A builder of wafer spin coaters needs a pancake servo motor with a hollow shaft to turn its vacuum chuck. The motor hangs under the coater's aluminium deck, shaft upward, where room is shallow and solvent drips. It spins resist out, brakes hard and stops at a known angle, while vacuum drawn through the motor holds the wafer. The builder's technicians must be able to change the bearings without undoing a winding wire.

The maker is a small servo-motor works. It has no casting tooling, and a few people do the winding and assembly at the bench.

| Need | Target or limit |
|---|---|
| Output | 1.0 kW at 5,000 rpm; 1.91 N m continuous, 5.73 N m peak |
| Existing drive | 200 V three-phase, 4.95 A rated, 14.9 A peak, set for eight poles |
| Signals to drive | 2,048 pulses a turn, index, three commutation signals |
| Payload | 1 kg chuck and wafer |
| Shaft loads | 200 N sideways, 26 mm above the mounting face; 100 N pressing on the end |
| Chuck hub | Clamps on 14 mm h6; shaft end 52 mm above the mounting face |
| Deck | 66 mm locating bore; four M5 screws on an 82 mm circle; 300 x 300 x 12 mm |
| Splash guard | Three M4 screws on a 48 mm circle |
| Vacuum | Up to 1 bar below the room; clear passage at least 3.5 mm; G1/8 port for 6 mm tube |
| Room below deck | 160 mm diameter, 200 mm deep, without leads |
| Mass | 10 kg at most |
| Sealing | IP65 |
| Heat | Class B winding, 130 C, in 40 C air |
| Volume | 500 a year |

## Design

**What the chuck and drive ask**

1,000 W at 5,000 rpm (524 rad/s) is 1.91 N m. Eight poles at that speed mean 333 Hz in the iron, so the laminations must be thin. The chuck's side load acts well ahead of any bearing, so the front bearing carries more than the load itself. 

**Short, wide and hollow**

| Choice | Taken | Rejected | Why it loses |
|---|---|---|---|
| Proportions | 76 mm stator bore, 30 mm stack | 38 mm bore | Torque follows diameter squared times length. It needs a 120 mm stack, and 176 mm of depth becomes about 266 against 200 |
| Air gap | Radial | Axial, one-sided | At 0.6 T, a ring of 60 to 100 mm pulls about 720 N along the shaft, seven times the chuck's thrust |
| Vacuum entry | Rear, 8 mm seal | Front, 15 mm seal | Lips rub at 3.9 m/s instead of 2.1, among the solvent |
| Encoder | Own bearings | Disc on the motor shaft | The rear bearing can shift 0.015 mm in its seat, a third of the disc's 0.044 mm line pitch |
| Housing ring | Steel | Aluminium | At 96 C it outgrows the stator by about 0.11 mm; the shrink fit is nominally 0.08 |

Steel brings the motor to about 8 kg, inside the limit, so aluminium's saving isn't needed.

**Torque from 4.95 A**

Twelve teeth carry one coil each, which keeps the end turns to 6.5 mm. Each coil has 32 turns of 1.0 mm wire, four in series a phase. With an estimated 0.38 mWb a tooth, the constant is 1.5 x 4 x (4 x 32 x 0.00038) x 1.41 = 0.41 N m/A. Rated current then gives 2.04 N m; drag and iron take about 0.10, leaving 1.94. Back voltage between lines at full speed is 0.41 x 524 / 1.73, about 125 V, which leaves room under 200 V.

The tooth is 10 mm wide and the stack 30.1 mm long, so the iron carries 0.38 mWb / 301 mm², or 1.26 T.

**Bolts inside a thin drum**

The ring is 140 mm outside and 132 mm inside round the stator. Its 4 mm wall can't hold M5 threads. Four tie bolts therefore run inside it at radius 62, through 6 mm notches in the stator's rim. Each notch lies behind a tooth and leaves 6.4 mm of iron to the slot corner; half a tooth's flux needs 5. Bolt heads lie 0.5 mm below the mounting face, on sealing washers.

A 4 mm dowel in each plate enters a fifth, narrow notch before the spigot reaches the ring, so the bolts line up blind.

**Getting rid of 85 W**

Estimated losses are 85 W, of which copper is 32. The drum's bare surface is about 0.05 m²; at 10 W/m²K and 56 K above the air it sheds only 28 W. The rest goes through the shrink fit, ring and front plate into the deck. I estimate the coils at 116 C there.

**Holding the rotor together**

Sixteen magnets sit in two rows between milled ribs. The rows are offset 7.5 degrees, half the 15 degree cogging period of twelve teeth and eight poles. A magnet throws outward with 0.0065 kg x 0.0355 m x 524², about 63 N. A 0.3 mm glass band carries this at 8 x 63 / (2π x 0.3 x 15) = 18 MPa; cured glass tape bears several hundred. The band leaves 0.7 mm of running clearance.

The core is pressed on the shaft without a key, which would upset the balance. At the loosest, 0.014 mm of interference remains. Balance rings at each end take putty: G2.5 allows 2.5 / 524 mm x 1,250 g = 6 g mm, and the rings can correct about 21.

**Shaft and bearings**

A 6203 sits at the front and a 6202 at the rear, 61.5 mm between centres. The side load puts 200 x 99.5 / 61.5 = 324 N on the front one and 124 N on the rear. Nominal bending stress is highest on the 15 mm seal land: 200 N x 29.7 mm / 330 mm³ = 18 MPa.

The front bearing is fixed both ways. The rear one slides in its seat under an 89 N wave spring, so the shaft can grow with heat.

The front retainer is trapped between bearing and rotor. It has a tab reaching past the rotor to hold it by, and its screws are driven through holes in the core.

**Keeping vacuum away from the encoder**

A 4 mm bore runs the whole shaft. Two lip seals in the rear cap share a vented room. Air presses the vacuum seal shut; the dust seal sees no pressure and keeps wear dust from the encoder. All lips are PTFE, which runs dry and bears solvent.

**Reading 2,048 lines**

The encoder hub clamps on a round seat, so it can be set to the magnets at any angle. A leaf spring stops the body turning while letting it follow the shaft. Slotted feet trim the phase 4 degrees each way. The glass is to run 0.4 mm from the photo chip, which isn't in the model yet.

**Pieces and processes**

| Pieces | Material | Process | What it asks of the shape |
|---|---|---|---|
| Front and rear plates | Steel C45, nickel plated | Turned, drilled; front plate's slot milled | Spigot and bearing seat in one chucking |
| Housing ring | Mild steel S235, nickel plated | Turned from tube | Plain steps |
| Laminations, 86 | M270-35A, 0.35 mm | Stamped | 43,000 a year justify a progressive die |
| Insulators, 2 | PA6-GF30 V0 | Moulded | 0.6 degree draft, even walls |
| Shaft | Stainless 420 | Turned, gun-drilled, hardened, ground | Centres and grinding reliefs |
| Rotor core | Steel C45, blackened | Turned, drilled, milled | One magnet row open to each end |
| Balance rings, 2 | Aluminium 6061-T6 | Turned, drilled | Flat faces |
| Retainer | Steel S355, zinc plated | Laser cut | Flat outline |
| Encoder body; cover; seal cap | Aluminium 6061-T6; cap anodised | Turned, drilled or milled | Cover's two pilots, and cap's pilot and seal bores, in one chucking |
| Encoder hub; disc carrier | Stainless 303; 420 | Turned; hub also drilled | Bore and working seat in one chucking |
| Leaf spring | Stainless 301 | Laser cut, bent | 0.3 mm strip, two cranked legs |
| Encoder board | FR4 | Etched, assembled | Parts rated well above 100 C |

Bearings, seals, magnets, code disc, glands, connectors and screws are bought.

**Leads, assembly and service**

The power lead has four 0.75 mm² cores and enters the rear plate. The shielded encoder lead enters the cover. Each has an M12 gland. Earth has its own screw on the rear plate.

1. Weld the stack, insulate, wind, join the power lead and varnish.
2. Shrink the hot ring over the stator and close the rear plate.
3. Build and balance the rotor; fit it with its bearings to the front plate.
4. Enter this front end on a guide, because the magnets pull sideways. Tighten the tie bolts.
5. Fit and phase the encoder, then add cover, cap and elbow.

For service, the encoder comes off and the front end withdraws with both bearings.

**Check**

| Target | Verdict |
|---|---|
| 1.0 kW, 1.91 N m continuous | To be tested; 1.94 N m estimated, a thin margin |
| 5.73 N m peak | To be tested; 14.9 x 0.41 = 6.1 N m before saturation and drag. Braking time can't be worked out until the builder gives the chuck's inertia |
| 200 V drive, eight poles | Poles met; voltage under peak load to be tested |
| Signals | Not shown: the disc has the tracks, but the board's photo chip and circuit must still be designed, then confirmed with the drive |
| Payload and shaft loads | Shaft met: the circlip groove governs, at 200 N x 32 mm / 416 mm³ x 5 for its sharp corners = 77 MPa, about 85 with peak torque, and even unhardened 420 bears about 200 in fatigue; bearing life to be tested |
| Chuck hub, deck, guard | Met: 14 mm h6 shaft ending at 52 mm, 66 mm boss, M5 on 82, M4 on 48 |
| Vacuum | Passage met at 4 mm against 3.5, with a G1/8 port; leakage to be tested |
| Room | Met: 140 mm diameter against 160, 176 mm deep against 200 |
| Mass | Met: about 8 kg against 10, estimated |
| IP65 | Not met: the tie bolts' washers are NBR and the O-rings FKM, and many resist solvents, acetone among them, swell both. The rubber of the glands' seals and the leads' jackets isn't specified. Before release they must all change to a rubber soak-tested in the builder's solvents; sealing is then to be tested |
| Class B | To be tested; 116 C estimated |
| Bearings without unwiring | Met for the two motor bearings; the encoder's are bonded in and change with it |
| 500 a year | Not shown: the processes suit it, but the bench hours for about two motors a working day must be worked out against the maker's few people |

I accept two weak spots. The rating holds only on a metal deck. Removing the encoder means phasing it again.

The encoder board's heat stays open: an estimated 100 C is too near the 105 C of its socket and plug. They need a higher rating, or the board a cooler place.

The winding has no temperature sensor, and that can't stay: without the deck's cooling, 85 W / (0.05 m² x 10 W/m²K) puts the drum about 170 K above the air at rated current, a burn and fire risk among solvents. Before release it must get a thermal switch in the end turns that opens the drive's stop circuit by 130 C, and two more cores to carry it, since both leads are full. Still to be worked out are a place for the switch against the coils, clear of the wires that join them, and a way out for its cores: a thicker lead in a larger gland, or a third lead. The model doesn't have any of the changes due before release: it still has the NBR washers, FKM O-rings, unspecified gland and jacket rubbers and 105 C board connectors, and it lacks the photo chip, the board's circuit, the thermal switch and its two cores.

design.py (build123d, millimetres) builds the pieces and their assembly, and ends with product, the parts list, where each made piece names the folder of its shop programs. Its other words: bodies: what moves as one, the first standing still; joins: how the copies of a body hold; joints: a tree, each at 0 in the pose drawn; cables: drawn only; order: each copy with the way it comes from, and how far; show: about six seconds of the product at work; stands: false if it is held, hung or bolted down; mounted: what a wall, door or bench holds; part_of: the larger machine; in_place: wound, tied or threaded where it sits; yearly: how many are made in a year; spec: the ratings, loads, sizes and flows of such a product; drives: what moves each axis; tools: tool points with their payload; tolerances: datums, sizes and fits that matter, by piece. Part 1 of 2:

FILE: design.py
"""Hollow-shaft AC servo motor for a wafer spinner: 1.0 kW, 5,000 rpm, 200 V, eight poles, IP65."""

import math

from build123d import *


# Each piece is built along its own z. Stations (..._AT) run rearward from the mounting face.
# A turned outline is a list of corners (diameter, z) or (diameter, z, chamfer), from front to rear.
# A groove is (root diameter, z of its front flank, width).

# ---------------------------------------------------------------- fits and threads
SLIP = 0.04  # off a spigot that slides into its bore
PRESS = 0.03  # on a seat that is pressed in
PIN_TIGHT = 0.02  # off the reamed hole of an m6 pin that its fit alone holds
SHRINK = 0.08  # on a large seat whose mate is heated
BOND = 0.03  # room for adhesive
JOURNAL = 0.005  # k5 under a bearing
FLOAT = 0.015  # G6 round a bearing that slides
NIP = 0.1  # a clamped bearing stands so far out of its seat
SEAL_TIGHT, LIP_TIGHT = 0.08, 0.08  # a lip seal's steel case is so much over its bore, and its lip, as fitted, under the shaft
SEAL_LEAD_D, SEAL_LEAD_L = 0.6, 0.9  # 18 degree mouth of a seal's bore, ISO 6194
REAM, REAM_RUN_OUT = 0.2, 1  # a reamer's hole is drilled so much smaller, and deeper
PITCH = {2: 0.4, 2.5: 0.45, 3: 0.5, 4: 0.7, 5: 0.8}
CLEARANCE = {2: 2.2, 2.5: 2.9, 3: 3.4, 4: 4.5, 5: 5.5}
CAP_HEAD = {2: (3.8, 1.5), 2.5: (4.5, 2), 3: (5.5, 2.5), 4: (7, 3), 5: (8.5, 4)}  # ISO 4762: head, key
MOUTH = 0.3  # chamfer at a tapped or reamed hole
G18_D, G18_PITCH, G18_DRILL = 9.728, 0.907, 8.8  # ISO 228 G1/8

# ---------------------------------------------------------------- bought units
FRONT_BEARING = (17, 40, 12)  # 6203: bore, outside, width
REAR_BEARING = (15, 35, 11)  # 6202
ENCODER_BEARING = (12, 21, 5)  # 6801
SHAFT_SEAL = (15, 25, 5)  # all three have PTFE lips, which run dry and bear the coater's solvents
VACUUM_SEAL = (8, 16, 7)
DUST_SEAL = (8, 18, 5)
WAVE_D, WAVE_BORE, WAVE_T, WAVE_GAP, WAVE_SQUEEZE = 34.5, 27.7, 0.46, 2, 0.2
BOLT_SEAL = (5.7, 9, 1)
LOCK_WASHER = (4.3, 8, 0.5)  # DIN 6798 A
DOWEL, BOARD_PIN = (4, 30), (2.5, 8)  # ISO 2338
CIRCLIP_ROOT, CIRCLIP_T, CIRCLIP_SLOT = 16.2, 1, 1.1  # DIN 471, shaft 17
LEAD_D = 6.5
GLAND_L, GLAND_FLATS = 17, 14
GLAND_M, GLAND_PITCH, GLAND_THREAD_L = 12, 1.5, 6

# ---------------------------------------------------------------- drum
DRUM_D = 140
FRONT_T, RING_L, REAR_T = 16, 64, 7
REAR_AT = FRONT_T + RING_L
BACK_AT = REAR_AT + REAR_T
SPIGOT_D, FRONT_SPIGOT_L, REAR_SPIGOT_L = 134, 4, 5
DRUM_CORD, DRUM_GROOVE_D, DRUM_GROOVE_W, DRUM_GROOVE_LAND = 1, 132.5, 1.5, 1
BOLT_M, BOLT_R, BOLT_BORE_D, BOLT_SUNK = 5, 62, 11, 5.5
BOLT_L, BOLT_DEEP, BOLT_BORE_L = 75, 7, BOLT_SUNK + BOLT_SEAL[2]  # sealed under the head, blind in the rear plate
CORNERS = (45, 135, 225, 315)  # tie bolts, mounting holes, cover screws and cap screws stand in line
# A dowel in each plate enters the stack's one narrow notch before the spigot meets the ring, and so lines up bolts and gland
DOWEL_ANGLE, DOWEL_PLAY, FRONT_DOWEL_DEEP, REAR_DOWEL_DEEP = 255, 0.3, 12, 7

BOSS_D, BOSS_H, BOSS_BORE = 66, 3, 17  # locates the motor in the spinner's deck
MOUNT_M, MOUNT_R, MOUNT_DEEP = 5, 41, 8
GUARD_M, GUARD_R, GUARD_ANGLES, GUARD_DEEP = 4, 24, (0, 120, 240), 6  # blind holes in the boss, for a splash guard
RETAINER_M, RETAINER_SCREW_L, RETAINER_R, RETAINER_ANGLES, RETAINER_DEEP = 4, 8, 24, (60, 180, 300), 6.5
RETAINER_D, RETAINER_BORE, RETAINER_T, RETAINER_PLAY = 58, 26, 2.5, 0.3  # the shaft's collar brings it within reach of its seat's chamfer
TAB_W, TAB_R, TAB_LEAD = 8, 44, 0.5  # the retainer is held by a tab that stands out past the rotor, and clocked by it in a slot
SHAFT_SEAL_AT, SEAL_MOUTH_AT, FRONT_BEARING_AT = -2, 3.5, 6
RETAINER_AT = FRONT_BEARING_AT + FRONT_BEARING[2]
FRONT_FLOOR, FRONT_END = RETAINER_AT - NIP, FRONT_T + FRONT_SPIGOT_L
FRONT_RELIEF_D, FRONT_RECESS_D, FRONT_RECESS_BORE = 34, 114, 78  # the recess keeps the plate 4 mm from the coils
FRONT_OUTSIDE = [
    (BOSS_D, -BOSS_H, 0.5), (BOSS_D, 0), (DRUM_D, 0, 1), (DRUM_D, FRONT_T, 0.3),
    (SPIGOT_D - SLIP, FRONT_T), (SPIGOT_D - SLIP, FRONT_END, 0.5)]
FRONT_INSIDE = [
    (BOSS_BORE, -BOSS_H, 0.5), (BOSS_BORE, SHAFT_SEAL_AT), (SHAFT_SEAL[1], SHAFT_SEAL_AT),
    (SHAFT_SEAL[1], SEAL_MOUTH_AT - SEAL_LEAD_L), (SHAFT_SEAL[1] + SEAL_LEAD_D, SEAL_MOUTH_AT), (FRONT_RELIEF_D, SEAL_MOUTH_AT),
    (FRONT_RELIEF_D, FRONT_BEARING_AT), (FRONT_BEARING[1], FRONT_BEARING_AT), (FRONT_BEARING[1], FRONT_FLOOR, 0.5),
    (RETAINER_D + RETAINER_PLAY, FRONT_FLOOR), (RETAINER_D + RETAINER_PLAY, FRONT_END, 1)]
FRONT_GROOVE = (DRUM_GROOVE_D, FRONT_T + DRUM_GROOVE_LAND, DRUM_GROOVE_W)

STATOR_D, STACK_AT, LAMINATIONS, LAMINATION_T = 132, 30, 86, 0.35  # thin sheets, for 334 Hz
STACK_L = LAMINATIONS * LAMINATION_T
RING_BORE, RING_FRONT_STEP, RING_REAR_STEP = 130, FRONT_SPIGOT_L + 0.5, RING_L - REAR_SPIGOT_L - 0.5
RING_SHOULDER = STACK_AT + STACK_L - FRONT_T
RING_OUTSIDE = [(DRUM_D, 0, 0.3), (DRUM_D, RING_L, 0.3)]
RING_INSIDE = [
    (SPIGOT_D, 0, 0.5), (SPIGOT_D, RING_FRONT_STEP), (STATOR_D, RING_FRONT_STEP, 0.5), (STATOR_D, RING_SHOULDER),
    (RING_BORE, RING_SHOULDER), (RING_BORE, RING_REAR_STEP, 0.3), (SPIGOT_D, RING_REAR_STEP), (SPIGOT_D, RING_L, 0.5)]

REAR_BEARING_AT, REAR_HUB_D, REAR_HUB_L, REAR_BORE = 68, 46, 14, 16
REAR_FLOOR = REAR_BEARING_AT + REAR_BEARING[2] + WAVE_GAP - REAR_AT
COVER_BORE, PILOT_H = 62, 4
PILOT_AT = BACK_AT + PILOT_H
POWER_R, POWER_ANGLE, POWER_MOUTH_D = 51, 15, 14  # the hole's inner edge is broken for the cores
EARTH_M, EARTH_SCREW_L, EARTH_R, EARTH_ANGLE, EARTH_DEEP, LUG_T = 4, 6, 30, 290, 6.5, 0.8  # reached through the empty stator's bore
REAR_OUTSIDE = [
    (REAR_HUB_D, -REAR_HUB_L, 0.5), (REAR_HUB_D, -REAR_SPIGOT_L), (SPIGOT_D - SLIP, -REAR_SPIGOT_L, 0.5), (SPIGOT_D - SLIP, 0),
    (DRUM_D, 0, 0.3), (DRUM_D, REAR_T, 0.5), (COVER_BORE - SLIP, REAR_T), (COVER_BORE - SLIP, REAR_T + PILOT_H, 0.5)]
REAR_INSIDE = [
    (REAR_BEARING[1] + FLOAT, -REAR_HUB_L, 0.8), (REAR_BEARING[1] + FLOAT, REAR_FLOOR), (REAR_BORE, REAR_FLOOR, 0.3), (REAR_BORE, REAR_T + PILOT_H, 0.3)]
REAR_GROOVE = (DRUM_GROOVE_D, -DRUM_GROOVE_LAND - DRUM_GROOVE_W, DRUM_GROOVE_W)

# ---------------------------------------------------------------- stator: twelve coils of 32 turns
# About 85 W of loss (copper 32, iron and magnets 30, seals and bearings 23) goes through the shrink fit and the mounting face into
# the spinner's deck. On 300 x 300 x 12 of aluminium in 40 C air the ring reaches 96 C and the coils 116 C; class B allows 130.
TEETH, STATOR_BORE = 12, 76
TOOTH_ANGLES = [360 / TEETH * (k + 0.5) for k in range(TEETH)]
TOOTH_W, TOOTH_SHOE, TOOTH_ROOT = 10, 40.5, 54  # the last two along the tooth, from the axis
SLOT_MOUTH, SLOT_LIP, SLOT_CORNER_R = 3, 39.3, 1.4
NOTCH_W, WELD_GROOVE_D, WELD_ANGLES = 6, 3, (15, 105, 195, 285)
LINER_PLAY, LINER_WALL, LINER_L, LINER_MOUTH, DRAFT = 0.1, 0.85, 14.6, 3.4, 0.6
TAPE_W, TAPE_T = 8, 0.13  # lines each slot where the two insulators meet
END_PLATE_T, END_PLATE_D, FLANGE_H, FLANGE_WALL = 1.2, 115, 9, 1.2
INNER_FLANGE_D, OUTER_FLANGE_D = 77.2, 111  # their bores
WINDING_EDGE_R = 1  # the edges that the wire is wound over are as round as it is thick
COIL_FROM, COIL_TO, COIL_THIN, COIL_THICK = 42, 52.5, 4, 6.5
COIL_WINDOW = (12.3, STACK_L + 2 * END_PLATE_T)

# ---------------------------------------------------------------- rotor: eight poles in two rows
POLES, SKEW, MAGNET_SPAN = 8, 7.5, 41
MAGNET_T, MAGNET_EDGE, MAGNET_L = 3, 1, 15
MAGNET_PLAY, ROW_L = 0.1, MAGNET_L + 0.2  # each magnet lies between two ribs, against the end of a rib of the other row
CORE_D, RIB_D, CORE_STEP_D, BALANCE_T = 68, 69.6, 60, 3
CORE_BORE, CORE_TIGHT = 20, 0.04  # H7 on s6; a keyway would unbalance the rotor
BALANCE_TIGHT = 0.1  # the aluminium rings are shrunk on, and stay tight on the hot rotor
CORE_AT, CORE_L = STACK_AT - BALANCE_T, 2 * (ROW_L + BALANCE_T)
CORE_HOLES, CORE_HOLE_D = 6, 9  # they lighten the rotor and let the retainer's screws through
GUTTER_R, GUTTER_DEEP = 3.2, 0.6  # a round gutter beside each rib clears the magnet's edge and takes spare glue
GUTTER_PITCH_R = CORE_D / 2 + GUTTER_R - GUTTER_DEEP
GUTTER_HALF = math.degrees(math.acos(((CORE_D / 2) ** 2 + GUTTER_PITCH_R**2 - GUTTER_R**2) / (CORE_D * GUTTER_PITCH_R)))
GUTTER_ANGLE = MAGNET_SPAN / 2 + math.degrees(2 * MAGNET_PLAY / CORE_D) - GUTTER_HALF
ROTOR_D, BAND_T = CORE_D + 2 * MAGNET_T, 0.3
PUTTY_HOLES, PUTTY_D, PUTTY_R = 24, 3, 33.5  # the two rings correct 21 g mm; G2.5 allows 6
CORE_OUTSIDE = [
    (CORE_STEP_D + BALANCE_TIGHT, 0, 0.4), (CORE_STEP_D + BALANCE_TIGHT, BALANCE_T), (RIB_D, BALANCE_T), (RIB_D, CORE_L - BALANCE_T),
    (CORE_STEP_D + BALANCE_TIGHT, CORE_L - BALANCE_T), (CORE_STEP_D + BALANCE_TIGHT, CORE_L, 0.4)]
CORE_INSIDE = [(CORE_BORE, 0, 0.5), (CORE_BORE, CORE_L, 0.5)]
BALANCE_OUTSIDE = [(ROTOR_D, 0), (ROTOR_D, BALANCE_T)]
BALANCE_INSIDE = [(CORE_STEP_D, 0, 0.4), (CORE_STEP_D, BALANCE_T, 0.4)]

# ---------------------------------------------------------------- shaft; its z is the station
SHAFT_D, SHAFT_OUT = 14, 52  # 14 h6 for the vacuum chuck's clamping hub
TIP_D, TAPER_D, TAPER_L, STEP_L, STEP_AT = 12, 13.3, 5, 1, -8  # a short cone steps up behind the tip's taper, and another to the seal's land
SHAFT_BORE, SHAFT_END, COLLAR_D, REAR_SHOULDER_D = 4, 149, 24, 19.5
JOURNAL_AT, ENCODER_AT, ENCODER_SEAT_D, SEAL_LAND_AT = 3.7, PILOT_AT + 0.5, 9, 116
SEAT_PLAY, TAIL_D, TAIL_L = 0.015, 6, 4  # the tail's 14 degree cone, its edge blended, opens the vacuum seal's lip, ISO 6194
SHAFT_OUTSIDE = [
    (TIP_D, -SHAFT_OUT), (TAPER_D, TAPER_L - SHAFT_OUT), (SHAFT_D, TAPER_L + STEP_L - SHAFT_OUT), (SHAFT_D, STEP_AT),
    (SHAFT_SEAL[0], STEP_AT + STEP_L), (SHAFT_SEAL[0], JOURNAL_AT),
    (FRONT_BEARING[0] + JOURNAL, JOURNAL_AT, 0.3), (FRONT_BEARING[0] + JOURNAL, RETAINER_AT), (COLLAR_D, RETAINER_AT, 0.3), (COLLAR_D, CORE_AT, 0.2),
    (CORE_BORE + CORE_TIGHT, CORE_AT), (CORE_BORE + CORE_TIGHT, CORE_AT + CORE_L), (REAR_SHOULDER_D, CORE_AT + CORE_L + 1), (REAR_SHOULDER_D, REAR_BEARING_AT),
    (REAR_BEARING[0] + JOURNAL, REAR_BEARING_AT), (REAR_BEARING[0] + JOURNAL, REAR_AT), (SHAFT_D, REAR_AT + 1), (SHAFT_D, ENCODER_AT, 0.3),
    (ENCODER_SEAT_D - SEAT_PLAY, ENCODER_AT), (ENCODER_SEAT_D - SEAT_PLAY, SEAL_LAND_AT - 1), (VACUUM_SEAL[0], SEAL_LAND_AT),
    (VACUUM_SEAL[0], SHAFT_END - TAIL_L, 0.5), (TAIL_D, SHAFT_END)]
SHAFT_INSIDE = [(SHAFT_BORE, -SHAFT_OUT), (SHAFT_BORE, SHAFT_END)]
CENTRE_D = 4.8  # 60 degree centres at both ends of the bore
RELIEF_W, RELIEF_DEEP = 1, 0.3  # round grinding reliefs at the shoulders
RELIEFS = [  # seat, station of the relief's middle
    (FRONT_BEARING[0], RETAINER_AT - RELIEF_W / 2), (CORE_BORE, CORE_AT + RELIEF_W / 2),
    (REAR_BEARING[0], REAR_BEARING_AT + RELIEF_W / 2), (ENCODER_SEAT_D, ENCODER_AT + RELIEF_W / 2)]
CIRCLIP_GROOVE = (CIRCLIP_ROOT, FRONT_BEARING_AT - CIRCLIP_SLOT, CIRCLIP_SLOT)

# ---------------------------------------------------------------- encoder: 2,048 lines
HUB_COLLAR_D, HUB_COLLAR_L, HUB_STEP_D, HUB_STEP_L = 20, 5.5, 14.5, 1
SET_M, SET_L, SET_ANGLES = 3, 5, (0, 90)  # the seat is round, so the hub is clamped at whatever angle puts the disc in phase with the magnets
SET_AT = ENCODER_AT + HUB_COLLAR_L / 2
BODY_AT = ENCODER_AT + HUB_COLLAR_L + HUB_STEP_L
BODY_D, BODY_L, BODY_CUP_D, BODY_RIB_D, BODY_RIB_L = 46, 16.5, 35, 18.5, 1
BODY_FLOOR = 2 * ENCODER_BEARING[2] + BODY_RIB_L
DISC_D, DISC_BORE, DISC_T, TRACK_R, SENSOR_ANGLE = 33.2, 18, 1, 14.5, 270
CHIP_H, DISC_GAP = 0.9, 0.4
DISC_PLAY = 0.4  # round the spigot: room to centre the track, and for heat; the glass is bonded on its face only
CARRIER_D, CARRIER_L, CARRIER_NOSE = 23, 4.6, 1
CARRIER_FACE = BODY_L - BODY_FLOOR - CHIP_H - DISC_GAP - DISC_T
LED_CAN_D, LED_CAN_L, LED_FLANGE_D, LED_FLANGE_T, LED_LENS_R, LED_L = 4.7, 4.5, 5.4, 0.3, 2, 6  # TO-46 with a lens
LED_TAB, LED_TAB_ANGLE, LED_LEG_D, LED_LEG_PITCH, LED_LEGS = 1, 45, 0.45, 2.54, 3
LED_HOLE_D, LED_BORE_D, LED_BORE_L, LED_SLOT_W, LED_SLOT_L = 4.8, 5.6, 5, 2, 4.2  # its seat, with a slot for the tab
BOARD_AT, BOARD_T, BOARD_BORE = BODY_AT + BODY_L, 1.6, 12
BOARD_M, BOARD_SCREW_L, BOARD_SCREW_R, BOARD_ANGLES, BOARD_DEEP = 2, 6, 20, (0, 120, 240), 5.5
BOARD_PIN_ANGLES, BOARD_PIN_DEEP, BOARD_PIN_HOLE = (SENSOR_ANGLE - 180, SENSOR_ANGLE), 5, 2.55
SOCKET_MOUTH_R, SOCKET = 20, (5.35, 17, 4.5)  # Molex Pico-Clasp, 15 ways: deep, wide, high
LED_PADS_R, LED_PADS_ANGLE, LED_PADS_PITCH = 15, 315, 3.6
LEAF_T, LEAF_BEND_R, LEAF_D, LEAF_BORE, LEAF_LEG_W, LEAF_TOE, LEAF_ANGLE = 0.3, 1.2, 41, 31, 10, 30, 45
LEAF_H = BODY_AT - PILOT_AT
FOOT_M, FOOT_SCREW_L, FOOT_R, FOOT_DEEP, FOOT_ANGLES = 3, 6, 26.5, 7, (LEAF_ANGLE, LEAF_ANGLE + 180)
FOOT_SLOT_L = 7  # once the hub is clamped, the body turns 4 degrees each way to trim the phase
EAR_M, EAR_SCREW_L, EAR_R, EAR_DEEP, EAR_ANGLES = 2.5, 5, 18, 6, (LEAF_ANGLE + 90, LEAF_ANGLE + 270)
FLEX_R, FLEX_W, FLEX_DEEP, FLEX_SWEEP = 20, 12, 1, 124  # the body is relieved between the ears, so that the spring gives both ways
HUB_JOURNAL_END = BODY_AT + ENCODER_BEARING[2] - ENCODER_AT  # only the front bearing is pressed on; the rear one slides, and is bonded under preload
HUB_L = BODY_AT + BODY_FLOOR + CARRIER_L - ENCODER_AT
HUB_OUTSIDE = [
    (HUB_COLLAR_D, 0, 0.3), (HUB_COLLAR_D, HUB_COLLAR_L, 0.3), (HUB_STEP_D, HUB_COLLAR_L), (HUB_STEP_D, HUB_COLLAR_L + HUB_STEP_L),
    (ENCODER_BEARING[0] + JOURNAL, HUB_COLLAR_L + HUB_STEP_L), (ENCODER_BEARING[0] + JOURNAL, HUB_JOURNAL_END),
    (ENCODER_BEARING[0] - BOND, HUB_JOURNAL_END + 0.5), (ENCODER_BEARING[0] - BOND, HUB_L, 0.3)]
HUB_INSIDE = [(ENCODER_SEAT_D, 0, 0.5), (ENCODER_SEAT_D, HUB_L)]
BODY_SEAT_D = ENCODER_BEARING[1] + BOND
BODY_OUTSIDE = [(BODY_D, 0, 0.3), (BODY_D, BODY_L, 0.3)]
BODY_INSIDE = [
    (BODY_SEAT_D, 0, 0.3), (BODY_SEAT_D, ENCODER_BEARING[2]), (BODY_RIB_D, ENCODER_BEARING[2]),
    (BODY_RIB_D, ENCODER_BEARING[2] + BODY_RIB_L), (BODY_SEAT_D, ENCODER_BEARING[2] + BODY_RIB_L),
    (BODY_SEAT_D, BODY_FLOOR, 0.3), (BODY_CUP_D, BODY_FLOOR), (BODY_CUP_D, BODY_L, 0.3)]
CARRIER_OUTSIDE = [
    (HUB_STEP_D, 0), (HUB_STEP_D, CARRIER_NOSE), (CARRIER_D, CARRIER_NOSE), (CARRIER_D, CARRIER_FACE),
    (DISC_BORE - DISC_PLAY, CARRIER_FACE), (DISC_BORE - DISC_PLAY, CARRIER_L, 0.3)]
CARRIER_INSIDE = [(ENCODER_BEARING[0], 0, 0.3), (ENCODER_BEARING[0], CARRIER_L)]

# ---------------------------------------------------------------- encoder cover, cap and elbow
COVER_D, CAP_AT, CAP_D, CAP_L = 80, 135, 44, 25
COVER_L = CAP_AT - BACK_AT
COVER_CORD, REBATE_D, REBATE_L = 1.5, 66.2, 1.15  # the O-ring lies inside the screws, and the cover seats on metal
COVER_M, COVER_SCREW_L, COVER_SCREW_R, COVER_SLOT_W, COVER_SLOT_L, COVER_DEEP = 3, 30, 36, 7, 22.5, 6
COVER_END_T, CAP_PILOT_D, SIGNAL_DEEP, LEAD_WAY_L = 10, 24, 8, 16
CAP_PILOT_L = COVER_END_T  # it centres the cap before the vacuum seal's lip meets the shaft
SIGNAL_R, SIGNAL_ANGLE = 31, 180
COVER_OUTSIDE = [(COVER_D, 0, 0.3), (COVER_D, COVER_L, 0.3)]
COVER_INSIDE = [
    (REBATE_D, 0, 0.2), (REBATE_D, REBATE_L), (COVER_BORE, REBATE_L, 0.3), (COVER_BORE, COVER_L - COVER_END_T),
    (CAP_PILOT_D, COVER_L - COVER_END_T), (CAP_PILOT_D, COVER_L, 0.6)]
CAP_M, CAP_SCREW_L, CAP_SCREW_R, CAP_BORE_D, CAP_SUNK, CAP_DEEP = 3, 25, 17, 6, 5, 6
CAP_CORD, CAP_GROOVE = 1.5, (21.7, -3.7, 2)
# Both seals open toward a vented room between them. The air presses the vacuum seal's lip shut and its case onto its shoulder;
# the dust seal bears no pressure, and keeps wear dust and solvent from the encoder
DUST_SEAT, CAP_SEAT, CHAMBER_D, PORT_L = -4, 12, 11, 9
VENT_D, VENT_Z, VENT_ANGLE = 2.5, 2.5, 270
VENT_ROOM_D, VENT_ROOM_END = VACUUM_SEAL[1] + SEAL_LEAD_D, CAP_SEAT - VACUUM_SEAL[2]
CAP_OUTSIDE = [(CAP_PILOT_D - SLIP, -CAP_PILOT_L, 0.4), (CAP_PILOT_D - SLIP, 0), (CAP_D, 0, 0.3), (CAP_D, CAP_L, 0.5)]
CAP_INSIDE = [
    (DUST_SEAL[1] + SEAL_LEAD_D, -CAP_PILOT_L), (DUST_SEAL[1], SEAL_LEAD_L - CAP_PILOT_L), (DUST_SEAL[1], DUST_SEAT),
    (VENT_ROOM_D, DUST_SEAT), (VENT_ROOM_D, VENT_ROOM_END - SEAL_LEAD_L), (VACUUM_SEAL[1], VENT_ROOM_END), (VACUUM_SEAL[1], CAP_SEAT),
    (CHAMBER_D, CAP_SEAT), (CHAMBER_D, CAP_L - PORT_L), (G18_D, CAP_L - PORT_L), (G18_D, CAP_L)]
ELBOW_ANGLE, ELBOW_D, ELBOW_RISE, ELBOW_REACH, ELBOW_THREAD_L, TUBE_D = 80, 12.6, 10, 23.5, 7, 6

# ---------------------------------------------------------------- labels and connectors
LABEL_T = 0.1
NAMEPLATE, NAMEPLATE_AT, NAMEPLATE_ANGLE = (60, 26), 46, 85.5
CAUTION, CAUTION_AT, CAUTION_ANGLE = (45, 20), 107, 93
POWER_PLUG_D, POWER_PLUG_L, POWER_PLUG_AT, POWER_PLUG_WAY = 24, 89, (329, 54), -117
SIGNAL_PLUG, SIGNAL_PLUG_AT, SIGNAL_PLUG_WAY, CONTACT_PITCH = (23, 13.6, 21), (349, 55), -38, 4.14
SIGNAL_PLUG_DIP = 25
PLUG_RIM_W, PLUG_RIM_H, CAVITY_L, FAN_L, SLEEVE_D = 0.9, 3, 6, 3, 7.3  # the cores fan out between the jacket's sleeve and the plug's rim


# ================================================================ sketches and features
def polar(radius, angle):
    return radius * math.cos(math.radians(angle)), radius * math.sin(math.radians(angle))


def circle_of(radius, angles):
    return [polar(radius, angle) for angle in angles]


def outline(outside, inside):
    """The closed half section of a turned piece as (diameter, z) points, with its chamfers cut."""
    corners, points = outside + inside[::-1], []
    for k, (d, z, *chamfer) in enumerate(corners):
        if not chamfer:
            points.append((d, z))
            continue
        for d_next, z_next, *_ in (corners[k - 1], corners[(k + 1) % len(corners)]):
            share = chamfer[0] / math.hypot((d_next - d) / 2, z_next - z)
            points.append((d + (d_next - d) * share, z + (z_next - z) * share))
    return points


def half_section(outside, inside):
    with BuildSketch(Plane.XZ, mode=Mode.PRIVATE) as section:
        with BuildLine():
            Polyline([(d / 2, z) for d, z in outline(outside, inside)], close=True)
        make_face()
    return section.sketch


def groove_section(groove):
    root, z, width = groove
    return half_section([(root + 6, z), (root + 6, z + width)], [(root, z), (root, z + width)])


def ring_sketch(outside, bore, z=0):
    with BuildSketch(Plane.XY.offset(z), mode=Mode.PRIVATE) as ring:
        Circle(outside / 2)
        Circle(bore / 2, mode=Mode.SUBTRACT)
    return ring.sketch


def tap_drill(size):
    return round(size - PITCH[size], 2)


def ream_drill(size):
    return round(size - REAM, 1)


def drilled_depth(size, deep):
    return deep + 3 * PITCH[size]


def blind_hole(size, deep, drill, drilled):
    """What a drill and the tool that follows it take away, from a face at z = 0 downward. None passes a seal."""
    wall = [(size + 2 * MOUTH, 0), (size, -MOUTH), (size, -deep), (drill, -deep), (drill, -drilled)]
    with BuildPart(mode=Mode.PRIVATE) as hole:
        revolve(half_section(wall[::-1], [(0, -drilled), (0, 0)]), Axis.Z)
    return hole.part


def tapped_hole(size, deep):
    return blind_hole(size, deep, tap_drill(size), drilled_depth(size, deep))


def reamed_hole(size, deep):
    return blind_hole(size, deep, ream_drill(size), deep + REAM_RUN_OUT)


def from_rear(radius, angles, z):
    return Locations([Pos(*spot, z) for spot in circle_of(radius, angles)])


def from_front(radius, angles, z):
    return Locations([Pos(*spot, z) * Rot(180, 0, 0) for spot in circle_of(radius, angles)])


def slot_half(inset=0.0):
    """One flank of a stator slot that lies along x, from its mouth to its bottom, moved inward by inset."""
    half_pitch = 180 / TEETH

    def on_tooth(along, across):
        return Vector(along, -across).rotate(Axis.Z, half_pitch)

    shoe = on_tooth(TOOTH_SHOE + inset * 1.2, TOOTH_W / 2 + inset)
    root = on_tooth(TOOTH_ROOT - inset, TOOTH_W / 2 + inset)
    bottom = (TOOTH_ROOT - inset) / math.cos(math.radians(half_pitch))
    return [(SLOT_LIP + inset, SLOT_MOUTH / 2), (shoe.X, shoe.Y), (root.X, root.Y), (bottom, 0)]


def slot_points(inset=0.0, mouth=None):
    """The whole slot; with mouth (its width) it runs out into the bore."""
    flank = slot_half(inset)
    if mouth:
        flank = [(STATOR_BORE / 2 - 2, mouth / 2), (flank[0][0], mouth / 2), *flank[1:]]
    return [(x, -y) for x, y in flank] + flank[-2::-1]


def beside_tooth(corner):
    """The slot's corners on a tooth's flank, which are rounded."""
    return abs(Vector(corner).Y) > SLOT_MOUTH


def slot_sketch(inset=0.0, mouth=None, z=0):
    with BuildSketch(Plane.XY.offset(z), mode=Mode.PRIVATE) as slot:
        Polygon(*slot_points(inset, mouth), align=None)
        fillet([v for v in slot.vertices() if beside_tooth(v)], SLOT_CORNER_R - inset)
    return slot.sketch


def drafted_slot(inset, top, open_mouth):
    """A slot-shaped prism from z = top down to the liner's end, narrowing by the draft."""
    leans = {z: -z * math.tan(math.radians(DRAFT)) for z in (top, -LINER_L)}
    ends = [slot_sketch(inset + lean, LINER_MOUTH - 2 * lean if open_mouth else None, z) for z, lean in leans.items()]
    with BuildPart(mode=Mode.PRIVATE) as prism:
        loft(ends, ruled=True)
    return prism.part


def winding_room():
    return drafted_slot(LINER_PLAY + LINER_WALL, FLANGE_H + 1, True)


def magnet_seat():
    """The room for one magnet between two ribs; its middle lies on +x."""
    with BuildSketch(mode=Mode.PRIVATE) as seat:
        with BuildLine(mode=Mode.PRIVATE) as bed:
            CenterArc((0, 0), CORE_D / 2 + MAGNET_EDGE, -GUTTER_ANGLE, 2 * GUTTER_ANGLE)
        SlotArc(bed.wire(), 2 * MAGNET_EDGE)
        with Locations(circle_of(GUTTER_PITCH_R, (-GUTTER_ANGLE, GUTTER_ANGLE))):
            Circle(GUTTER_R)
    return seat.sketch


# ================================================================ made pieces
def make_front_plate():
    with BuildPart() as plate:
        revolve(half_section(FRONT_OUTSIDE, FRONT_INSIDE), Axis.Z)
        revolve(groove_section(FRONT_GROOVE), Axis.Z, mode=Mode.SUBTRACT)
        with from_front(BOLT_R, CORNERS, 0):
            CounterBoreHole(CLEARANCE[BOLT_M] / 2, BOLT_BORE_D / 2, BOLT_BORE_L)
        with from_front(MOUNT_R, CORNERS, 0):
            add(tapped_hole(MOUNT_M, MOUNT_DEEP), mode=Mode.SUBTRACT)
        with from_front(GUARD_R, GUARD_ANGLES, -BOSS_H):
            add(tapped_hole(GUARD_M, GUARD_DEEP), mode=Mode.SUBTRACT)
        with from_rear(RETAINER_R, RETAINER_ANGLES, FRONT_FLOOR):
            add(tapped_hole(RETAINER_M, RETAINER_DEEP), mode=Mode.SUBTRACT)
        with from_rear(BOLT_R, [DOWEL_ANGLE], FRONT_END):
            add(reamed_hole(DOWEL[0], FRONT_DOWEL_DEEP), mode=Mode.SUBTRACT)
        extrude(ring_sketch(FRONT_RECESS_D, FRONT_RECESS_BORE, FRONT_FLOOR), FRONT_END - FRONT_FLOOR, mode=Mode.SUBTRACT)
        with BuildSketch(Plane.YZ):  # the slot for the retainer's tab
            half = (TAB_W + RETAINER_PLAY) / 2
            flank = [(half, FRONT_FLOOR), (half, FRONT_END - TAB_LEAD), (half + TAB_LEAD, FRONT_END)]
            Polygon(*flank, *[(-y, z) for y, z in flank[::-1]], align=None)
        extrude(amount=TAB_R, mode=Mode.SUBTRACT)
    return plate.part


def make_housing_ring():
    with BuildPart() as ring:
        revolve(half_section(RING_OUTSIDE, RING_INSIDE), Axis.Z)
    return ring.part


def make_rear_plate():
    with BuildPart() as plate:
        revolve(half_section(REAR_OUTSIDE, REAR_INSIDE), Axis.Z)
        revolve(groove_section(REAR_GROOVE), Axis.Z, mode=Mode.SUBTRACT)
        with from_front(BOLT_R, CORNERS, -REAR_SPIGOT_L):
            add(tapped_hole(BOLT_M, BOLT_DEEP), mode=Mode.SUBTRACT)
        with from_front(EARTH_R, [EARTH_ANGLE], -REAR_SPIGOT_L):
            add(tapped_hole(EARTH_M, EARTH_DEEP), mode=Mode.SUBTRACT)
        with from_front(BOLT_R, [DOWEL_ANGLE], -REAR_SPIGOT_L):
            add(reamed_hole(DOWEL[0], REAR_DOWEL_DEEP), mode=Mode.SUBTRACT)
        with from_rear(COVER_SCREW_R, CORNERS, REAR_T):
            add(tapped_hole(COVER_M, COVER_DEEP), mode=Mode.SUBTRACT)
        with from_rear(FOOT_R, FOOT_ANGLES, REAR_T + PILOT_H):
            add(tapped_hole(FOOT_M, FOOT_DEEP), mode=Mode.SUBTRACT)
        with from_front(POWER_R, [POWER_ANGLE], -REAR_SPIGOT_L):  # M12 x 1.5 for the gland
            CounterSinkHole(GLAND_M / 2, POWER_MOUTH_D / 2, counter_sink_angle=90)
    return plate.part


def make_bearing_retainer():
    with BuildPart() as retainer:
        with BuildSketch():
            Circle(RETAINER_D / 2)
            with Locations((TAB_R / 2, 0)):
                SlotOverall(TAB_R, TAB_W)
            Circle(RETAINER_BORE / 2, mode=Mode.SUBTRACT)
        extrude(amount=RETAINER_T)
        with from_rear(RETAINER_R, RETAINER_ANGLES, RETAINER_T):
            Hole(CLEARANCE[RETAINER_M] / 2)
    return retainer.part


def make_lamination():
    slot = slot_sketch(mouth=SLOT_MOUTH)
    with BuildPart() as lamination:
        with BuildSketch():
            Circle((STATOR_D + SHRINK) / 2)
            Circle(STATOR_BORE / 2, mode=Mode.SUBTRACT)
            with PolarLocations(0, TEETH):
                add(slot, mode=Mode.SUBTRACT)
            with PolarLocations(BOLT_R + NOTCH_W / 2, len(CORNERS), CORNERS[0]):
                SlotCenterToCenter(NOTCH_W, NOTCH_W, mode=Mode.SUBTRACT)  # for the tie bolts
            with PolarLocations(BOLT_R + NOTCH_W / 2, 1, DOWEL_ANGLE):
                SlotCenterToCenter(NOTCH_W, DOWEL[0] + DOWEL_PLAY, mode=Mode.SUBTRACT)  # for the plates' dowels
            with Locations(circle_of(STATOR_D / 2, WELD_ANGLES)):
                Circle(WELD_GROOVE_D / 2, mode=Mode.SUBTRACT)  # the seams lie below the rim
        extrude(amount=LAMINATION_T)
    return lamination.part


def make_insulator():
    liner, room = drafted_slot(LINER_PLAY, 0, False), winding_room()
    with BuildPart() as insulator:
        extrude(ring_sketch(END_PLATE_D, INNER_FLANGE_D), END_PLATE_T)
        with PolarLocations(0, TEETH):
            add(room, mode=Mode.SUBTRACT)
        rim = insulator.faces().sort_by(Axis.Z)[-1].inner_wires()[0]
        fillet([e for e in rim.edges() if (e @ 0.5).length > TOOTH_SHOE], WINDING_EDGE_R)
        for bore in (INNER_FLANGE_D, OUTER_FLANGE_D):
            extrude(ring_sketch(bore + 2 * FLANGE_WALL, bore), END_PLATE_T)  # the flange's foot
            lean = 2 * (FLANGE_H - END_PLATE_T) * math.tan(math.radians(DRAFT))
            outside = [(bore + 2 * FLANGE_WALL, END_PLATE_T), (bore + 2 * FLANGE_WALL - lean, FLANGE_H)]
            revolve(half_section(outside, [(bore, END_PLATE_T), (bore + lean, FLANGE_H)]), Axis.Z)
        with PolarLocations(0, TEETH):
            add(liner)
            add(room, mode=Mode.SUBTRACT)
    return insulator.part


def make_shaft():
    centre_l = (CENTRE_D - SHAFT_BORE) / 2 / math.tan(math.radians(30))
    bore = [(CENTRE_D, -SHAFT_OUT), (SHAFT_BORE, centre_l - SHAFT_OUT), (SHAFT_BORE, SHAFT_END - centre_l), (CENTRE_D, SHAFT_END)]
    with BuildPart() as shaft:
        revolve(half_section(SHAFT_OUTSIDE, bore), Axis.Z)
        revolve(groove_section(CIRCLIP_GROOVE), Axis.Z, mode=Mode.SUBTRACT)
        with BuildSketch(Plane.XZ):
            with Locations([(seat / 2 - RELIEF_DEEP + RELIEF_W, z) for seat, z in RELIEFS]):
                SlotOverall(2 * RELIEF_W, RELIEF_W)
        revolve(axis=Axis.Z, mode=Mode.SUBTRACT)
    return shaft.part


def make_rotor_core():
    seat = magnet_seat()
    with BuildPart() as core:
        revolve(half_section(CORE_OUTSIDE, CORE_INSIDE), Axis.Z)
        with PolarLocations(RETAINER_R, CORE_HOLES):
            Hole(CORE_HOLE_D / 2)
        for row in (0, 1):
            with BuildSketch(Plane.XY.offset(BALANCE_T + row * ROW_L)):
                with PolarLocations(0, POLES, row * SKEW):
                    add(seat)
            extrude(amount=ROW_L, mode=Mode.SUBTRACT)
    return core.part


def make_balance_ring():
    with BuildPart() as ring:
        revolve(half_section(BALANCE_OUTSIDE, BALANCE_INSIDE), Axis.Z)
        with PolarLocations(PUTTY_R, PUTTY_HOLES):
            Hole(PUTTY_D / 2)
    return ring.part


def make_encoder_hub():
    with BuildPart() as hub:
        revolve(half_section(HUB_OUTSIDE, HUB_INSIDE), Axis.Z)
        for angle in SET_ANGLES:
            with BuildSketch(Plane((0, 0, HUB_COLLAR_L / 2), z_dir=polar(1, angle))):
                Circle(SET_M / 2)
            extrude(amount=HUB_COLLAR_D, mode=Mode.SUBTRACT)
    return hub.part


def make_encoder_body():
    with BuildPart() as body:
        revolve(half_section(BODY_OUTSIDE, BODY_INSIDE), Axis.Z)
        with from_front(TRACK_R, [SENSOR_ANGLE], 0):
            CounterBoreHole(LED_HOLE_D / 2, LED_BORE_D / 2, LED_BORE_L, BODY_FLOOR)
        with BuildSketch():
            with Locations(polar(TRACK_R, SENSOR_ANGLE)), PolarLocations(LED_SLOT_L / 2, 1, SENSOR_ANGLE + LED_TAB_ANGLE):
                SlotOverall(LED_SLOT_L, LED_SLOT_W)
        extrude(amount=LED_BORE_L, mode=Mode.SUBTRACT)
        for angle in FOOT_ANGLES:
            with BuildSketch():
                with BuildLine(mode=Mode.PRIVATE) as relief:
                    CenterArc((0, 0), FLEX_R, angle - FLEX_SWEEP / 2, FLEX_SWEEP)
                SlotArc(relief.wire(), FLEX_W)
            extrude(amount=FLEX_DEEP, mode=Mode.SUBTRACT)
        with from_front(EAR_R, EAR_ANGLES, 0):
            add(tapped_hole(EAR_M, EAR_DEEP), mode=Mode.SUBTRACT)
        with from_rear(BOARD_SCREW_R, BOARD_ANGLES, BODY_L):
            add(tapped_hole(BOARD_M, BOARD_DEEP), mode=Mode.SUBTRACT)
        with from_rear(BOARD_SCREW_R, BOARD_PIN_ANGLES, BODY_L):
            add(reamed_hole(BOARD_PIN[0] - PIN_TIGHT, BOARD_PIN_DEEP), mode=Mode.SUBTRACT)
    return body.part


def make_disc_carrier():
    with BuildPart() as carrier:
        revolve(half_section(CARRIER_OUTSIDE, CARRIER_INSIDE), Axis.Z)
    return carrier.part


def make_leaf_spring():
    """A ring on two cranked legs: stiff about the axis, soft along and across it."""
    big, knee, root = LEAF_BEND_R + LEAF_T, LEAF_D / 2, (LEAF_D + LEAF_BORE) / 4
    shin = knee + big
    with BuildPart() as spring:
        with BuildSketch(Plane.XZ):
            with BuildLine():
                Polyline((knee, LEAF_T), (root, LEAF_T), (root, 0), (knee, 0))
                RadiusArc((knee, 0), (shin, big), -big)
                Line((shin, big), (shin, LEAF_H - big))
                RadiusArc((shin, LEAF_H - big), (shin + LEAF_BEND_R, LEAF_H - LEAF_T), LEAF_BEND_R)
                Polyline((shin + LEAF_BEND_R, LEAF_H - LEAF_T), (LEAF_TOE, LEAF_H - LEAF_T), (LEAF_TOE, LEAF_H), (shin + LEAF_BEND_R, LEAF_H))
                RadiusArc((shin + LEAF_BEND_R, LEAF_H), (shin - LEAF_T, LEAF_H - big), -big)
                Line((shin - LEAF_T, LEAF_H - big), (shin - LEAF_T, big))
                RadiusArc((shin - LEAF_T, big), (knee, LEAF_T), LEAF_BEND_R)
            make_face()
        extrude(amount=LEAF_LEG_W / 2, both=True)
        mirror(about=Plane.YZ)
        extrude(ring_sketch(LEAF_D, LEAF_BORE), LEAF_T)
        with BuildSketch():
            with PolarLocations(FOOT_R, 2):
                SlotOverall(FOOT_SLOT_L, CLEARANCE[FOOT_M], rotation=90)
        extrude(amount=LEAF_H, mode=Mode.SUBTRACT)
        with PolarLocations(EAR_R, 2, 90):
            Hole(CLEARANCE[EAR_M] / 2)
    return spring.part


def make_encoder_board():
    with BuildPart() as board:
        extrude(ring_sketch(BODY_D, BOARD_BORE), BOARD_T)
        with from_rear(BOARD_SCREW_R, BOARD_ANGLES, BOARD_T):
            Hole(CLEARANCE[BOARD_M] / 2)
        with from_rear(BOARD_SCREW_R, BOARD_PIN_ANGLES, BOARD_T):
            Hole(BOARD_PIN_HOLE / 2)
    return board.part


def make_encoder_cover():
    with BuildPart() as cover:
        revolve(half_section(COVER_OUTSIDE, COVER_INSIDE), Axis.Z)
        with BuildSketch(Plane.XY.offset(COVER_L)):
            with PolarLocations(COVER_SCREW_R + COVER_SLOT_W / 2, len(CORNERS), CORNERS[0]):
                SlotCenterToCenter(COVER_SLOT_W, COVER_SLOT_W)
        extrude(amount=-COVER_SLOT_L, mode=Mode.SUBTRACT)
        with from_rear(COVER_SCREW_R, CORNERS, COVER_L):
            Hole(CLEARANCE[COVER_M] / 2)
        with from_rear(SIGNAL_R, [SIGNAL_ANGLE], COVER_L):  # M12 x 1.5 for the gland, and the lead's way in the wall
            CounterBoreHole((GLAND_M - GLAND_PITCH) / 2, GLAND_M / 2, SIGNAL_DEEP, LEAD_WAY_L)
        with from_rear(CAP_SCREW_R, CORNERS, COVER_L):
            add(tapped_hole(CAP_M, CAP_DEEP), mode=Mode.SUBTRACT)
    return cover.part


def make_seal_cap():
    with BuildPart() as cap:
        revolve(half_section(CAP_OUTSIDE, CAP_INSIDE), Axis.Z)
        revolve(groove_section(CAP_GROOVE), Axis.Z, mode=Mode.SUBTRACT)
        with from_rear(CAP_SCREW_R, CORNERS, CAP_L):
            CounterBoreHole(CLEARANCE[CAP_M] / 2, CAP_BORE_D / 2, CAP_SUNK)
        with BuildSketch(Plane((0, 0, VENT_Z), z_dir=polar(1, VENT_ANGLE))):
            Circle(VENT_D / 2)
        extrude(amount=CAP_D, mode=Mode.SUBTRACT)
    return cap.part


# ================================================================ bought pieces
def make_coil():
    """It lies round a tooth that points along x, and thickens outward as the slot widens."""
    with BuildPart() as coil:
        for along, build in ((COIL_FROM, COIL_THIN), (COIL_TO, COIL_THICK)):
            with BuildSketch(Plane.YZ.offset(along)):
                RectangleRounded(COIL_WINDOW[0] + 2 * build, COIL_WINDOW[1] + 2 * build, build)
        loft(ruled=True)
        with BuildSketch(Plane.YZ):
            Rectangle(*COIL_WINDOW)
        extrude(amount=STATOR_D, mode=Mode.SUBTRACT)
    return coil.part


def make_slot_tape():
    steel, room = slot_sketch(), slot_sketch(TAPE_T, LINER_MOUTH)
    with BuildPart() as tape:
        with BuildSketch():
            add(steel)
            add(room, mode=Mode.SUBTRACT)
        extrude(amount=TAPE_W / 2, both=True)
    return tape.part


def make_magnet():
    seat, edge, half = CORE_D / 2 + BOND, CORE_D / 2 + MAGNET_EDGE, MAGNET_SPAN / 2
    with BuildPart() as magnet:
        with BuildSketch():
            with BuildLine():
                ThreePointArc(polar(seat, -half), (seat, 0), polar(seat, half))
                Line(polar(seat, half), polar(edge, half))
                ThreePointArc(polar(edge, half), (ROTOR_D / 2, 0), polar(edge, -half))
                Line(polar(edge, -half), polar(seat, -half))
            make_face()
        extrude(amount=MAGNET_L)
    return magnet.part


def make_magnet_band():
    with BuildPart() as band:
        extrude(ring_sketch(ROTOR_D + 2 * BAND_T, ROTOR_D), CORE_L)
    return band.part


def make_code_disc():
    with BuildPart() as disc:
        extrude(ring_sketch(DISC_D, DISC_BORE), DISC_T)
    return disc.part


def race_diameter(bearing):
    return round(bearing[0] + 0.32 * (bearing[1] - bearing[0]), 1)


def raceway(bearing, play=0.0):
    """The groove in the inner ring that the balls run in."""
    race, middle, half = race_diameter(bearing) + play, bearing[2] / 2, bearing[2] / 5
    return [(race, middle - half), (race - half, middle - half / 2), (race - half, middle + half / 2), (race, middle + half)]


def make_inner_ring(bearing):
    bore, _, width = bearing
    outside = [(race_diameter(bearing), 0), *raceway(bearing), (race_diameter(bearing), width)]
    with BuildPart() as ring:
        revolve(half_section(outside, [(bore, 0, 0.3), (bore, width, 0.3)]), Axis.Z)
    return ring.part


def make_outer_ring(bearing):
    """One body with the balls and the two seals, which lie a little below its faces"""
    _, outside, width = bearing
    gap, land = race_diameter(bearing) + 0.1, outside - 0.35 * (outside - bearing[0])
    inside = [(land, 0), (land, 0.3), (gap, 0.3), *raceway(bearing, 0.1), (gap, width - 0.3), (land, width - 0.3), (land, width)]
    with BuildPart() as ring:
        revolve(half_section([(outside, 0, 0.3), (outside, width, 0.3)], inside), Axis.Z)
    return ring.part


def make_lip_seal(seal):
    """Closed at z = 0, open toward the pressure that it holds."""
    shaft, outside, width = seal
    inside = [
        (shaft + 2, 0), (shaft + 2, 1), (shaft - LIP_TIGHT, width - 2), (shaft - LIP_TIGHT, width - 0.5), (shaft + 1.4, width - 0.5),
        (shaft + 1.4, width - 1.8), (shaft + 3.4, 1.5), (outside - 2, 1.5), (outside - 2, width)]
    with BuildPart() as ring:
        revolve(half_section([(outside + SEAL_TIGHT, 0, 0.3), (outside + SEAL_TIGHT, width, 0.2)], inside), Axis.Z)
    return ring.part


def make_o_ring(root, bore, cord):
    with BuildPart() as ring:
        Torus((root + bore) / 4, cord / 2)
    return ring.part


def make_bolt_seal():
    bore, outside, thick = BOLT_SEAL
    with BuildPart() as washer:
        extrude(ring_sketch(outside, bore), thick)
    return washer.part


def make_lock_washer():
    bore, outside, thick = LOCK_WASHER
    with BuildPart() as washer:
        with BuildSketch():
            Circle(outside / 2)
            Circle(bore / 2, mode=Mode.SUBTRACT)
            with PolarLocations(outside / 2, 11):
                Rectangle(2, 0.3, mode=Mode.SUBTRACT)
        extrude(amount=thick)
    return washer.part


def make_wave_washer():
    rise = WAVE_GAP + WAVE_SQUEEZE - WAVE_T
    rims = [Edge.make_spline([Vector(*polar(d / 2, a), rise / 2 * (1 - math.cos(math.radians(3 * a)))) for a in range(0, 360, 15)], periodic=True)
            for d in (WAVE_BORE, WAVE_D)]
    with BuildPart() as washer:
        add(Solid.extrude(Face.make_surface_from_curves(*rims), Vector(0, 0, WAVE_T)))
    return washer.part


def make_circlip():
    with BuildPart() as clip:
        with BuildSketch():
            with Locations((-0.5, 0)):
                Circle(CIRCLIP_ROOT / 2 + 1.8)
            with Locations((9.8, 2.9), (9.8, -2.9)):
                Circle(2)
                Circle(0.85, mode=Mode.SUBTRACT)
            Circle(CIRCLIP_ROOT / 2, mode=Mode.SUBTRACT)
            Rectangle(14, 2, align=(Align.MIN, Align.CENTER), mode=Mode.SUBTRACT)
        extrude(amount=CIRCLIP_T)
    return clip.part


def make_dowel(size):
    d, length = size
    with BuildPart() as pin:
        revolve(half_section([(d, 0, d / 10), (d, length, d / 10)], [(0, 0), (0, length)]), Axis.Z)
    return pin.part


def make_cap_screw(size, length):
    head, key = CAP_HEAD[size]
    with BuildPart() as screw:
        revolve(half_section([(size, -length, 0.12 * size), (size, 0), (head, 0), (head, size, size / 10)], [(0, -length), (0, size)]), Axis.Z)
        with BuildSketch(Plane.XY.offset(size)):
            RegularPolygon(key / 2, 6, major_radius=False)
        extrude(amount=-0.55 * size, mode=Mode.SUBTRACT)
    return screw.part


def make_earth_screw():
    """ISO 7380: its low head stays clear of the rotor."""
    outside = [(EARTH_M, -EARTH_SCREW_L, 0.5), (EARTH_M, 0), (7.6, 0), (7.6, 0.35), (6.7, 1.1), (3.4, 2.2)]
    with BuildPart() as screw:
        revolve(half_section(outside, [(0, -EARTH_SCREW_L), (0, 2.2)]), Axis.Z)
        with BuildSketch(Plane.XY.offset(2.2)):
            RegularPolygon(1.25, 6, major_radius=False)
        extrude(amount=-1.5, mode=Mode.SUBTRACT)
    return screw.part


def make_set_screw():
    with BuildPart() as screw:
        revolve(half_section([(SET_M, -SET_L, 0.12 * SET_M), (SET_M, 0)], [(0, -SET_L), (0, 0)]), Axis.Z)
        with BuildSketch():
            RegularPolygon(SET_M / 4, 6, major_radius=False)
        extrude(amount=-SET_M / 2, mode=Mode.SUBTRACT)
    return screw.part


def make_earth_lug():
    with BuildPart() as lug:
        with BuildSketch():
            Circle(4)
            Rectangle(12, 3.6, align=(Align.MIN, Align.CENTER))
            Circle(2.15, mode=Mode.SUBTRACT)
        extrude(amount=LUG_T)
        with BuildSketch(Plane.YZ.offset(7)):
            with Locations((0, 1.9)):
                Circle(1.6)
                Circle(1, mode=Mode.SUBTRACT)
        extrude(amount=5)
    return lug.part

def make_gland():
    with BuildPart() as body:
        outside = [(GLAND_M, -GLAND_THREAD_L, 0.5), (GLAND_M, GLAND_L - 2), (LEAD_D + 2, GLAND_L)]
        revolve(half_section(outside, [(LEAD_D, -GLAND_THREAD_L), (LEAD_D, GLAND_L)]), Axis.Z)
        for z, high in ((0, 3.5), (7.5, 7)):  # the body's hexagon and the nut
            with BuildSketch(Plane.XY.offset(z)):
                RegularPolygon(GLAND_FLATS / 2, 6, major_radius=False)
                Circle(LEAD_D / 2, mode=Mode.SUBTRACT)
            extrude(amount=high)
    return body.part


def make_elbow():
    barrel = Plane((0, 0, ELBOW_RISE), x_dir=(0, 1, 0), z_dir=(1, 0, 0))
    with BuildPart() as elbow:
        revolve(half_section([(G18_D, -ELBOW_THREAD_L, 0.5), (G18_D, 0), (11, 0), (11, ELBOW_RISE)], [(0, -ELBOW_THREAD_L), (0, ELBOW_RISE)]), Axis.Z)
        with BuildSketch():
            RegularPolygon(6, 6, major_radius=False)
        extrude(amount=3)
        for d, start, end in ((ELBOW_D, -6, ELBOW_REACH - 3), (8.5, 0, ELBOW_REACH - 1), (12, ELBOW_REACH - 1.8, ELBOW_REACH)):  # body, collet, button
            with BuildSketch(barrel.offset(start)):
                Circle(d / 2)
            extrude(amount=end - start)
        fillet(elbow.edges().filter_by(GeomType.CIRCLE).sort_by(Axis.X)[-1], 0.6)
        with Locations(barrel.offset(ELBOW_REACH)):
            CounterBoreHole(2.3, TUBE_D / 2, 15, ELBOW_REACH + 2.5)
        with BuildSketch(Plane.XY.offset(ELBOW_RISE)):
            Circle(2.2)
        extrude(amount=-ELBOW_RISE - ELBOW_THREAD_L, mode=Mode.SUBTRACT)
    return elbow.part


def make_led():
    with BuildPart() as led:
        can = [(LED_FLANGE_D, 0), (LED_FLANGE_D, LED_FLANGE_T), (LED_CAN_D, LED_FLANGE_T), (LED_CAN_D, LED_CAN_L)]
        revolve(half_section(can, [(0, 0), (0, LED_CAN_L)]), Axis.Z)
        with Locations((0, 0, LED_L - LED_LENS_R)):
            Sphere(LED_LENS_R)
        with BuildSketch():
            with PolarLocations(LED_FLANGE_D / 2, 1, LED_TAB_ANGLE):
                Rectangle(2 * LED_TAB, LED_TAB)
        extrude(amount=LED_FLANGE_T)
        with BuildSketch():
            with GridLocations(1, LED_LEG_PITCH, 1, 2):
                Circle(LED_LEG_D / 2)
        extrude(amount=-LED_LEGS)
    return led.part


def make_board_socket():
    """Its mouth is at x = 0 and faces +x."""
    deep, wide, high = SOCKET
    with BuildPart() as socket:
        Box(deep, wide, high, align=(Align.MAX, Align.CENTER, Align.MIN))
        with Locations((0, 0, high / 2)):
            Box(3, wide - 1, high - 1, align=(Align.MAX, Align.CENTER, Align.CENTER), mode=Mode.SUBTRACT)
    return socket.part


def make_board_plug():
    _, wide, high = SOCKET
    with BuildPart() as plug:
        Box(3, wide - 1 + PRESS, high - 1 + PRESS, align=(Align.MAX, Align.CENTER, Align.CENTER))
        Box(2, wide, high - 0.2, align=(Align.MIN, Align.CENTER, Align.CENTER))
    return plug.part


def make_label(size, on_diameter):
    """Blank, and curved as it is stuck on; its middle lies on +x."""
    chord = on_diameter * math.sin(size[0] / on_diameter)
    with BuildPart() as label:
        extrude(ring_sketch(on_diameter + 2 * LABEL_T, on_diameter), size[1], both=True)
        with BuildSketch(Plane.YZ):
            RectangleRounded(chord, size[1], 1.5)
        extrude(amount=on_diameter, mode=Mode.INTERSECT)
    return label.part


def make_power_plug():
    with BuildPart() as plug:
        outside = [(10, 0), (12, 9), (POWER_PLUG_D, 21), (POWER_PLUG_D, 66), (13, 80), (11, POWER_PLUG_L)]
        revolve(half_section(outside, [(LEAD_D, 0), (LEAD_D, 8), (0, 8), (0, POWER_PLUG_L - 8), (LEAD_D, POWER_PLUG_L - 8), (LEAD_D, POWER_PLUG_L)]), Axis.Z)
        fillet([e for e in plug.edges().filter_by(GeomType.CIRCLE) if abs(e.radius - POWER_PLUG_D / 2) < 0.01], 14)
    return plug.part


def make_plug_tail():
    with BuildPart() as tail:
        revolve(half_section([(LEAD_D, -8), (LEAD_D, 0), (10, 0), (10, 7, 2)], [(0, -8), (0, 7)]), Axis.Z)
    return tail.part


def make_signal_plug():
    """Wires enter at z = 0; the latch lies on +y."""
    wide, high, long = SIGNAL_PLUG
    with BuildPart() as plug:
        with BuildSketch():
            RectangleRounded(wide, high, 1)
        extrude(amount=long)
        with BuildSketch(Plane.XY.offset(long)):
            with GridLocations(CONTACT_PITCH, CONTACT_PITCH, 5, 3):
                Rectangle(3.4, 3.4)
        extrude(amount=-10, mode=Mode.SUBTRACT)
        with BuildSketch():
            with GridLocations(CONTACT_PITCH, CONTACT_PITCH, 5, 3):
                Circle(1.5)
        extrude(amount=PLUG_RIM_H + CAVITY_L, mode=Mode.SUBTRACT)
        with BuildSketch():
            Rectangle(wide - 2 * PLUG_RIM_W, high - 2 * PLUG_RIM_W)
        extrude(amount=PLUG_RIM_H, mode=Mode.SUBTRACT)
        with BuildSketch(Plane.YZ):
            Polygon((high / 2, 14), (high / 2 + 2, 14), (high / 2, 20), align=None)
        extrude(amount=2, both=True)
    return plug.part


# ================================================================ places
AXIS = Location(Plane((0, 0, DRUM_D / 2), x_dir=(0, 1, 0), z_dir=(1, 0, 0)))
FLIP = Rot(180, 0, 0)


def at(station, radius=0, angle=0):
    return AXIS * Rot(0, 0, angle) * Pos(radius, 0, station)


def point(station, radius=0, angle=0):
    return [round(v, 3) for v in at(station, radius, angle).position]


def way(rearward=0, outward=0, around=0, angle=0):
    return [round(v, 3) for v in Vector(outward, around, rearward).rotate(Axis.Z, angle).transform(Plane(AXIS).reverse_transform, True).normalized()]


def on_floor(spot, height, heading):
    return Location(Plane((*spot, height), x_dir=polar(1, heading + 90), z_dir=polar(1, heading)))


POWER_PLUG_PLACE = on_floor(POWER_PLUG_AT, POWER_PLUG_D / 2, POWER_PLUG_WAY)
SIGNAL_PLUG_RISE = polar(SIGNAL_PLUG[1] / 2, SIGNAL_PLUG_DIP)[0] + polar(SIGNAL_PLUG[2], SIGNAL_PLUG_DIP)[1]
SIGNAL_PLUG_PLACE = on_floor(SIGNAL_PLUG_AT, SIGNAL_PLUG_RISE, SIGNAL_PLUG_WAY) * Rot(SIGNAL_PLUG_DIP, 0, 0)
LUG_PLACE = at(REAR_AT - REAR_SPIGOT_L, EARTH_R, EARTH_ANGLE) * Rot(0, 0, 90) * FLIP
LED_AT = BODY_AT + LED_BORE_L - LED_FLANGE_T
SOCKET_AT = BOARD_AT + BOARD_T
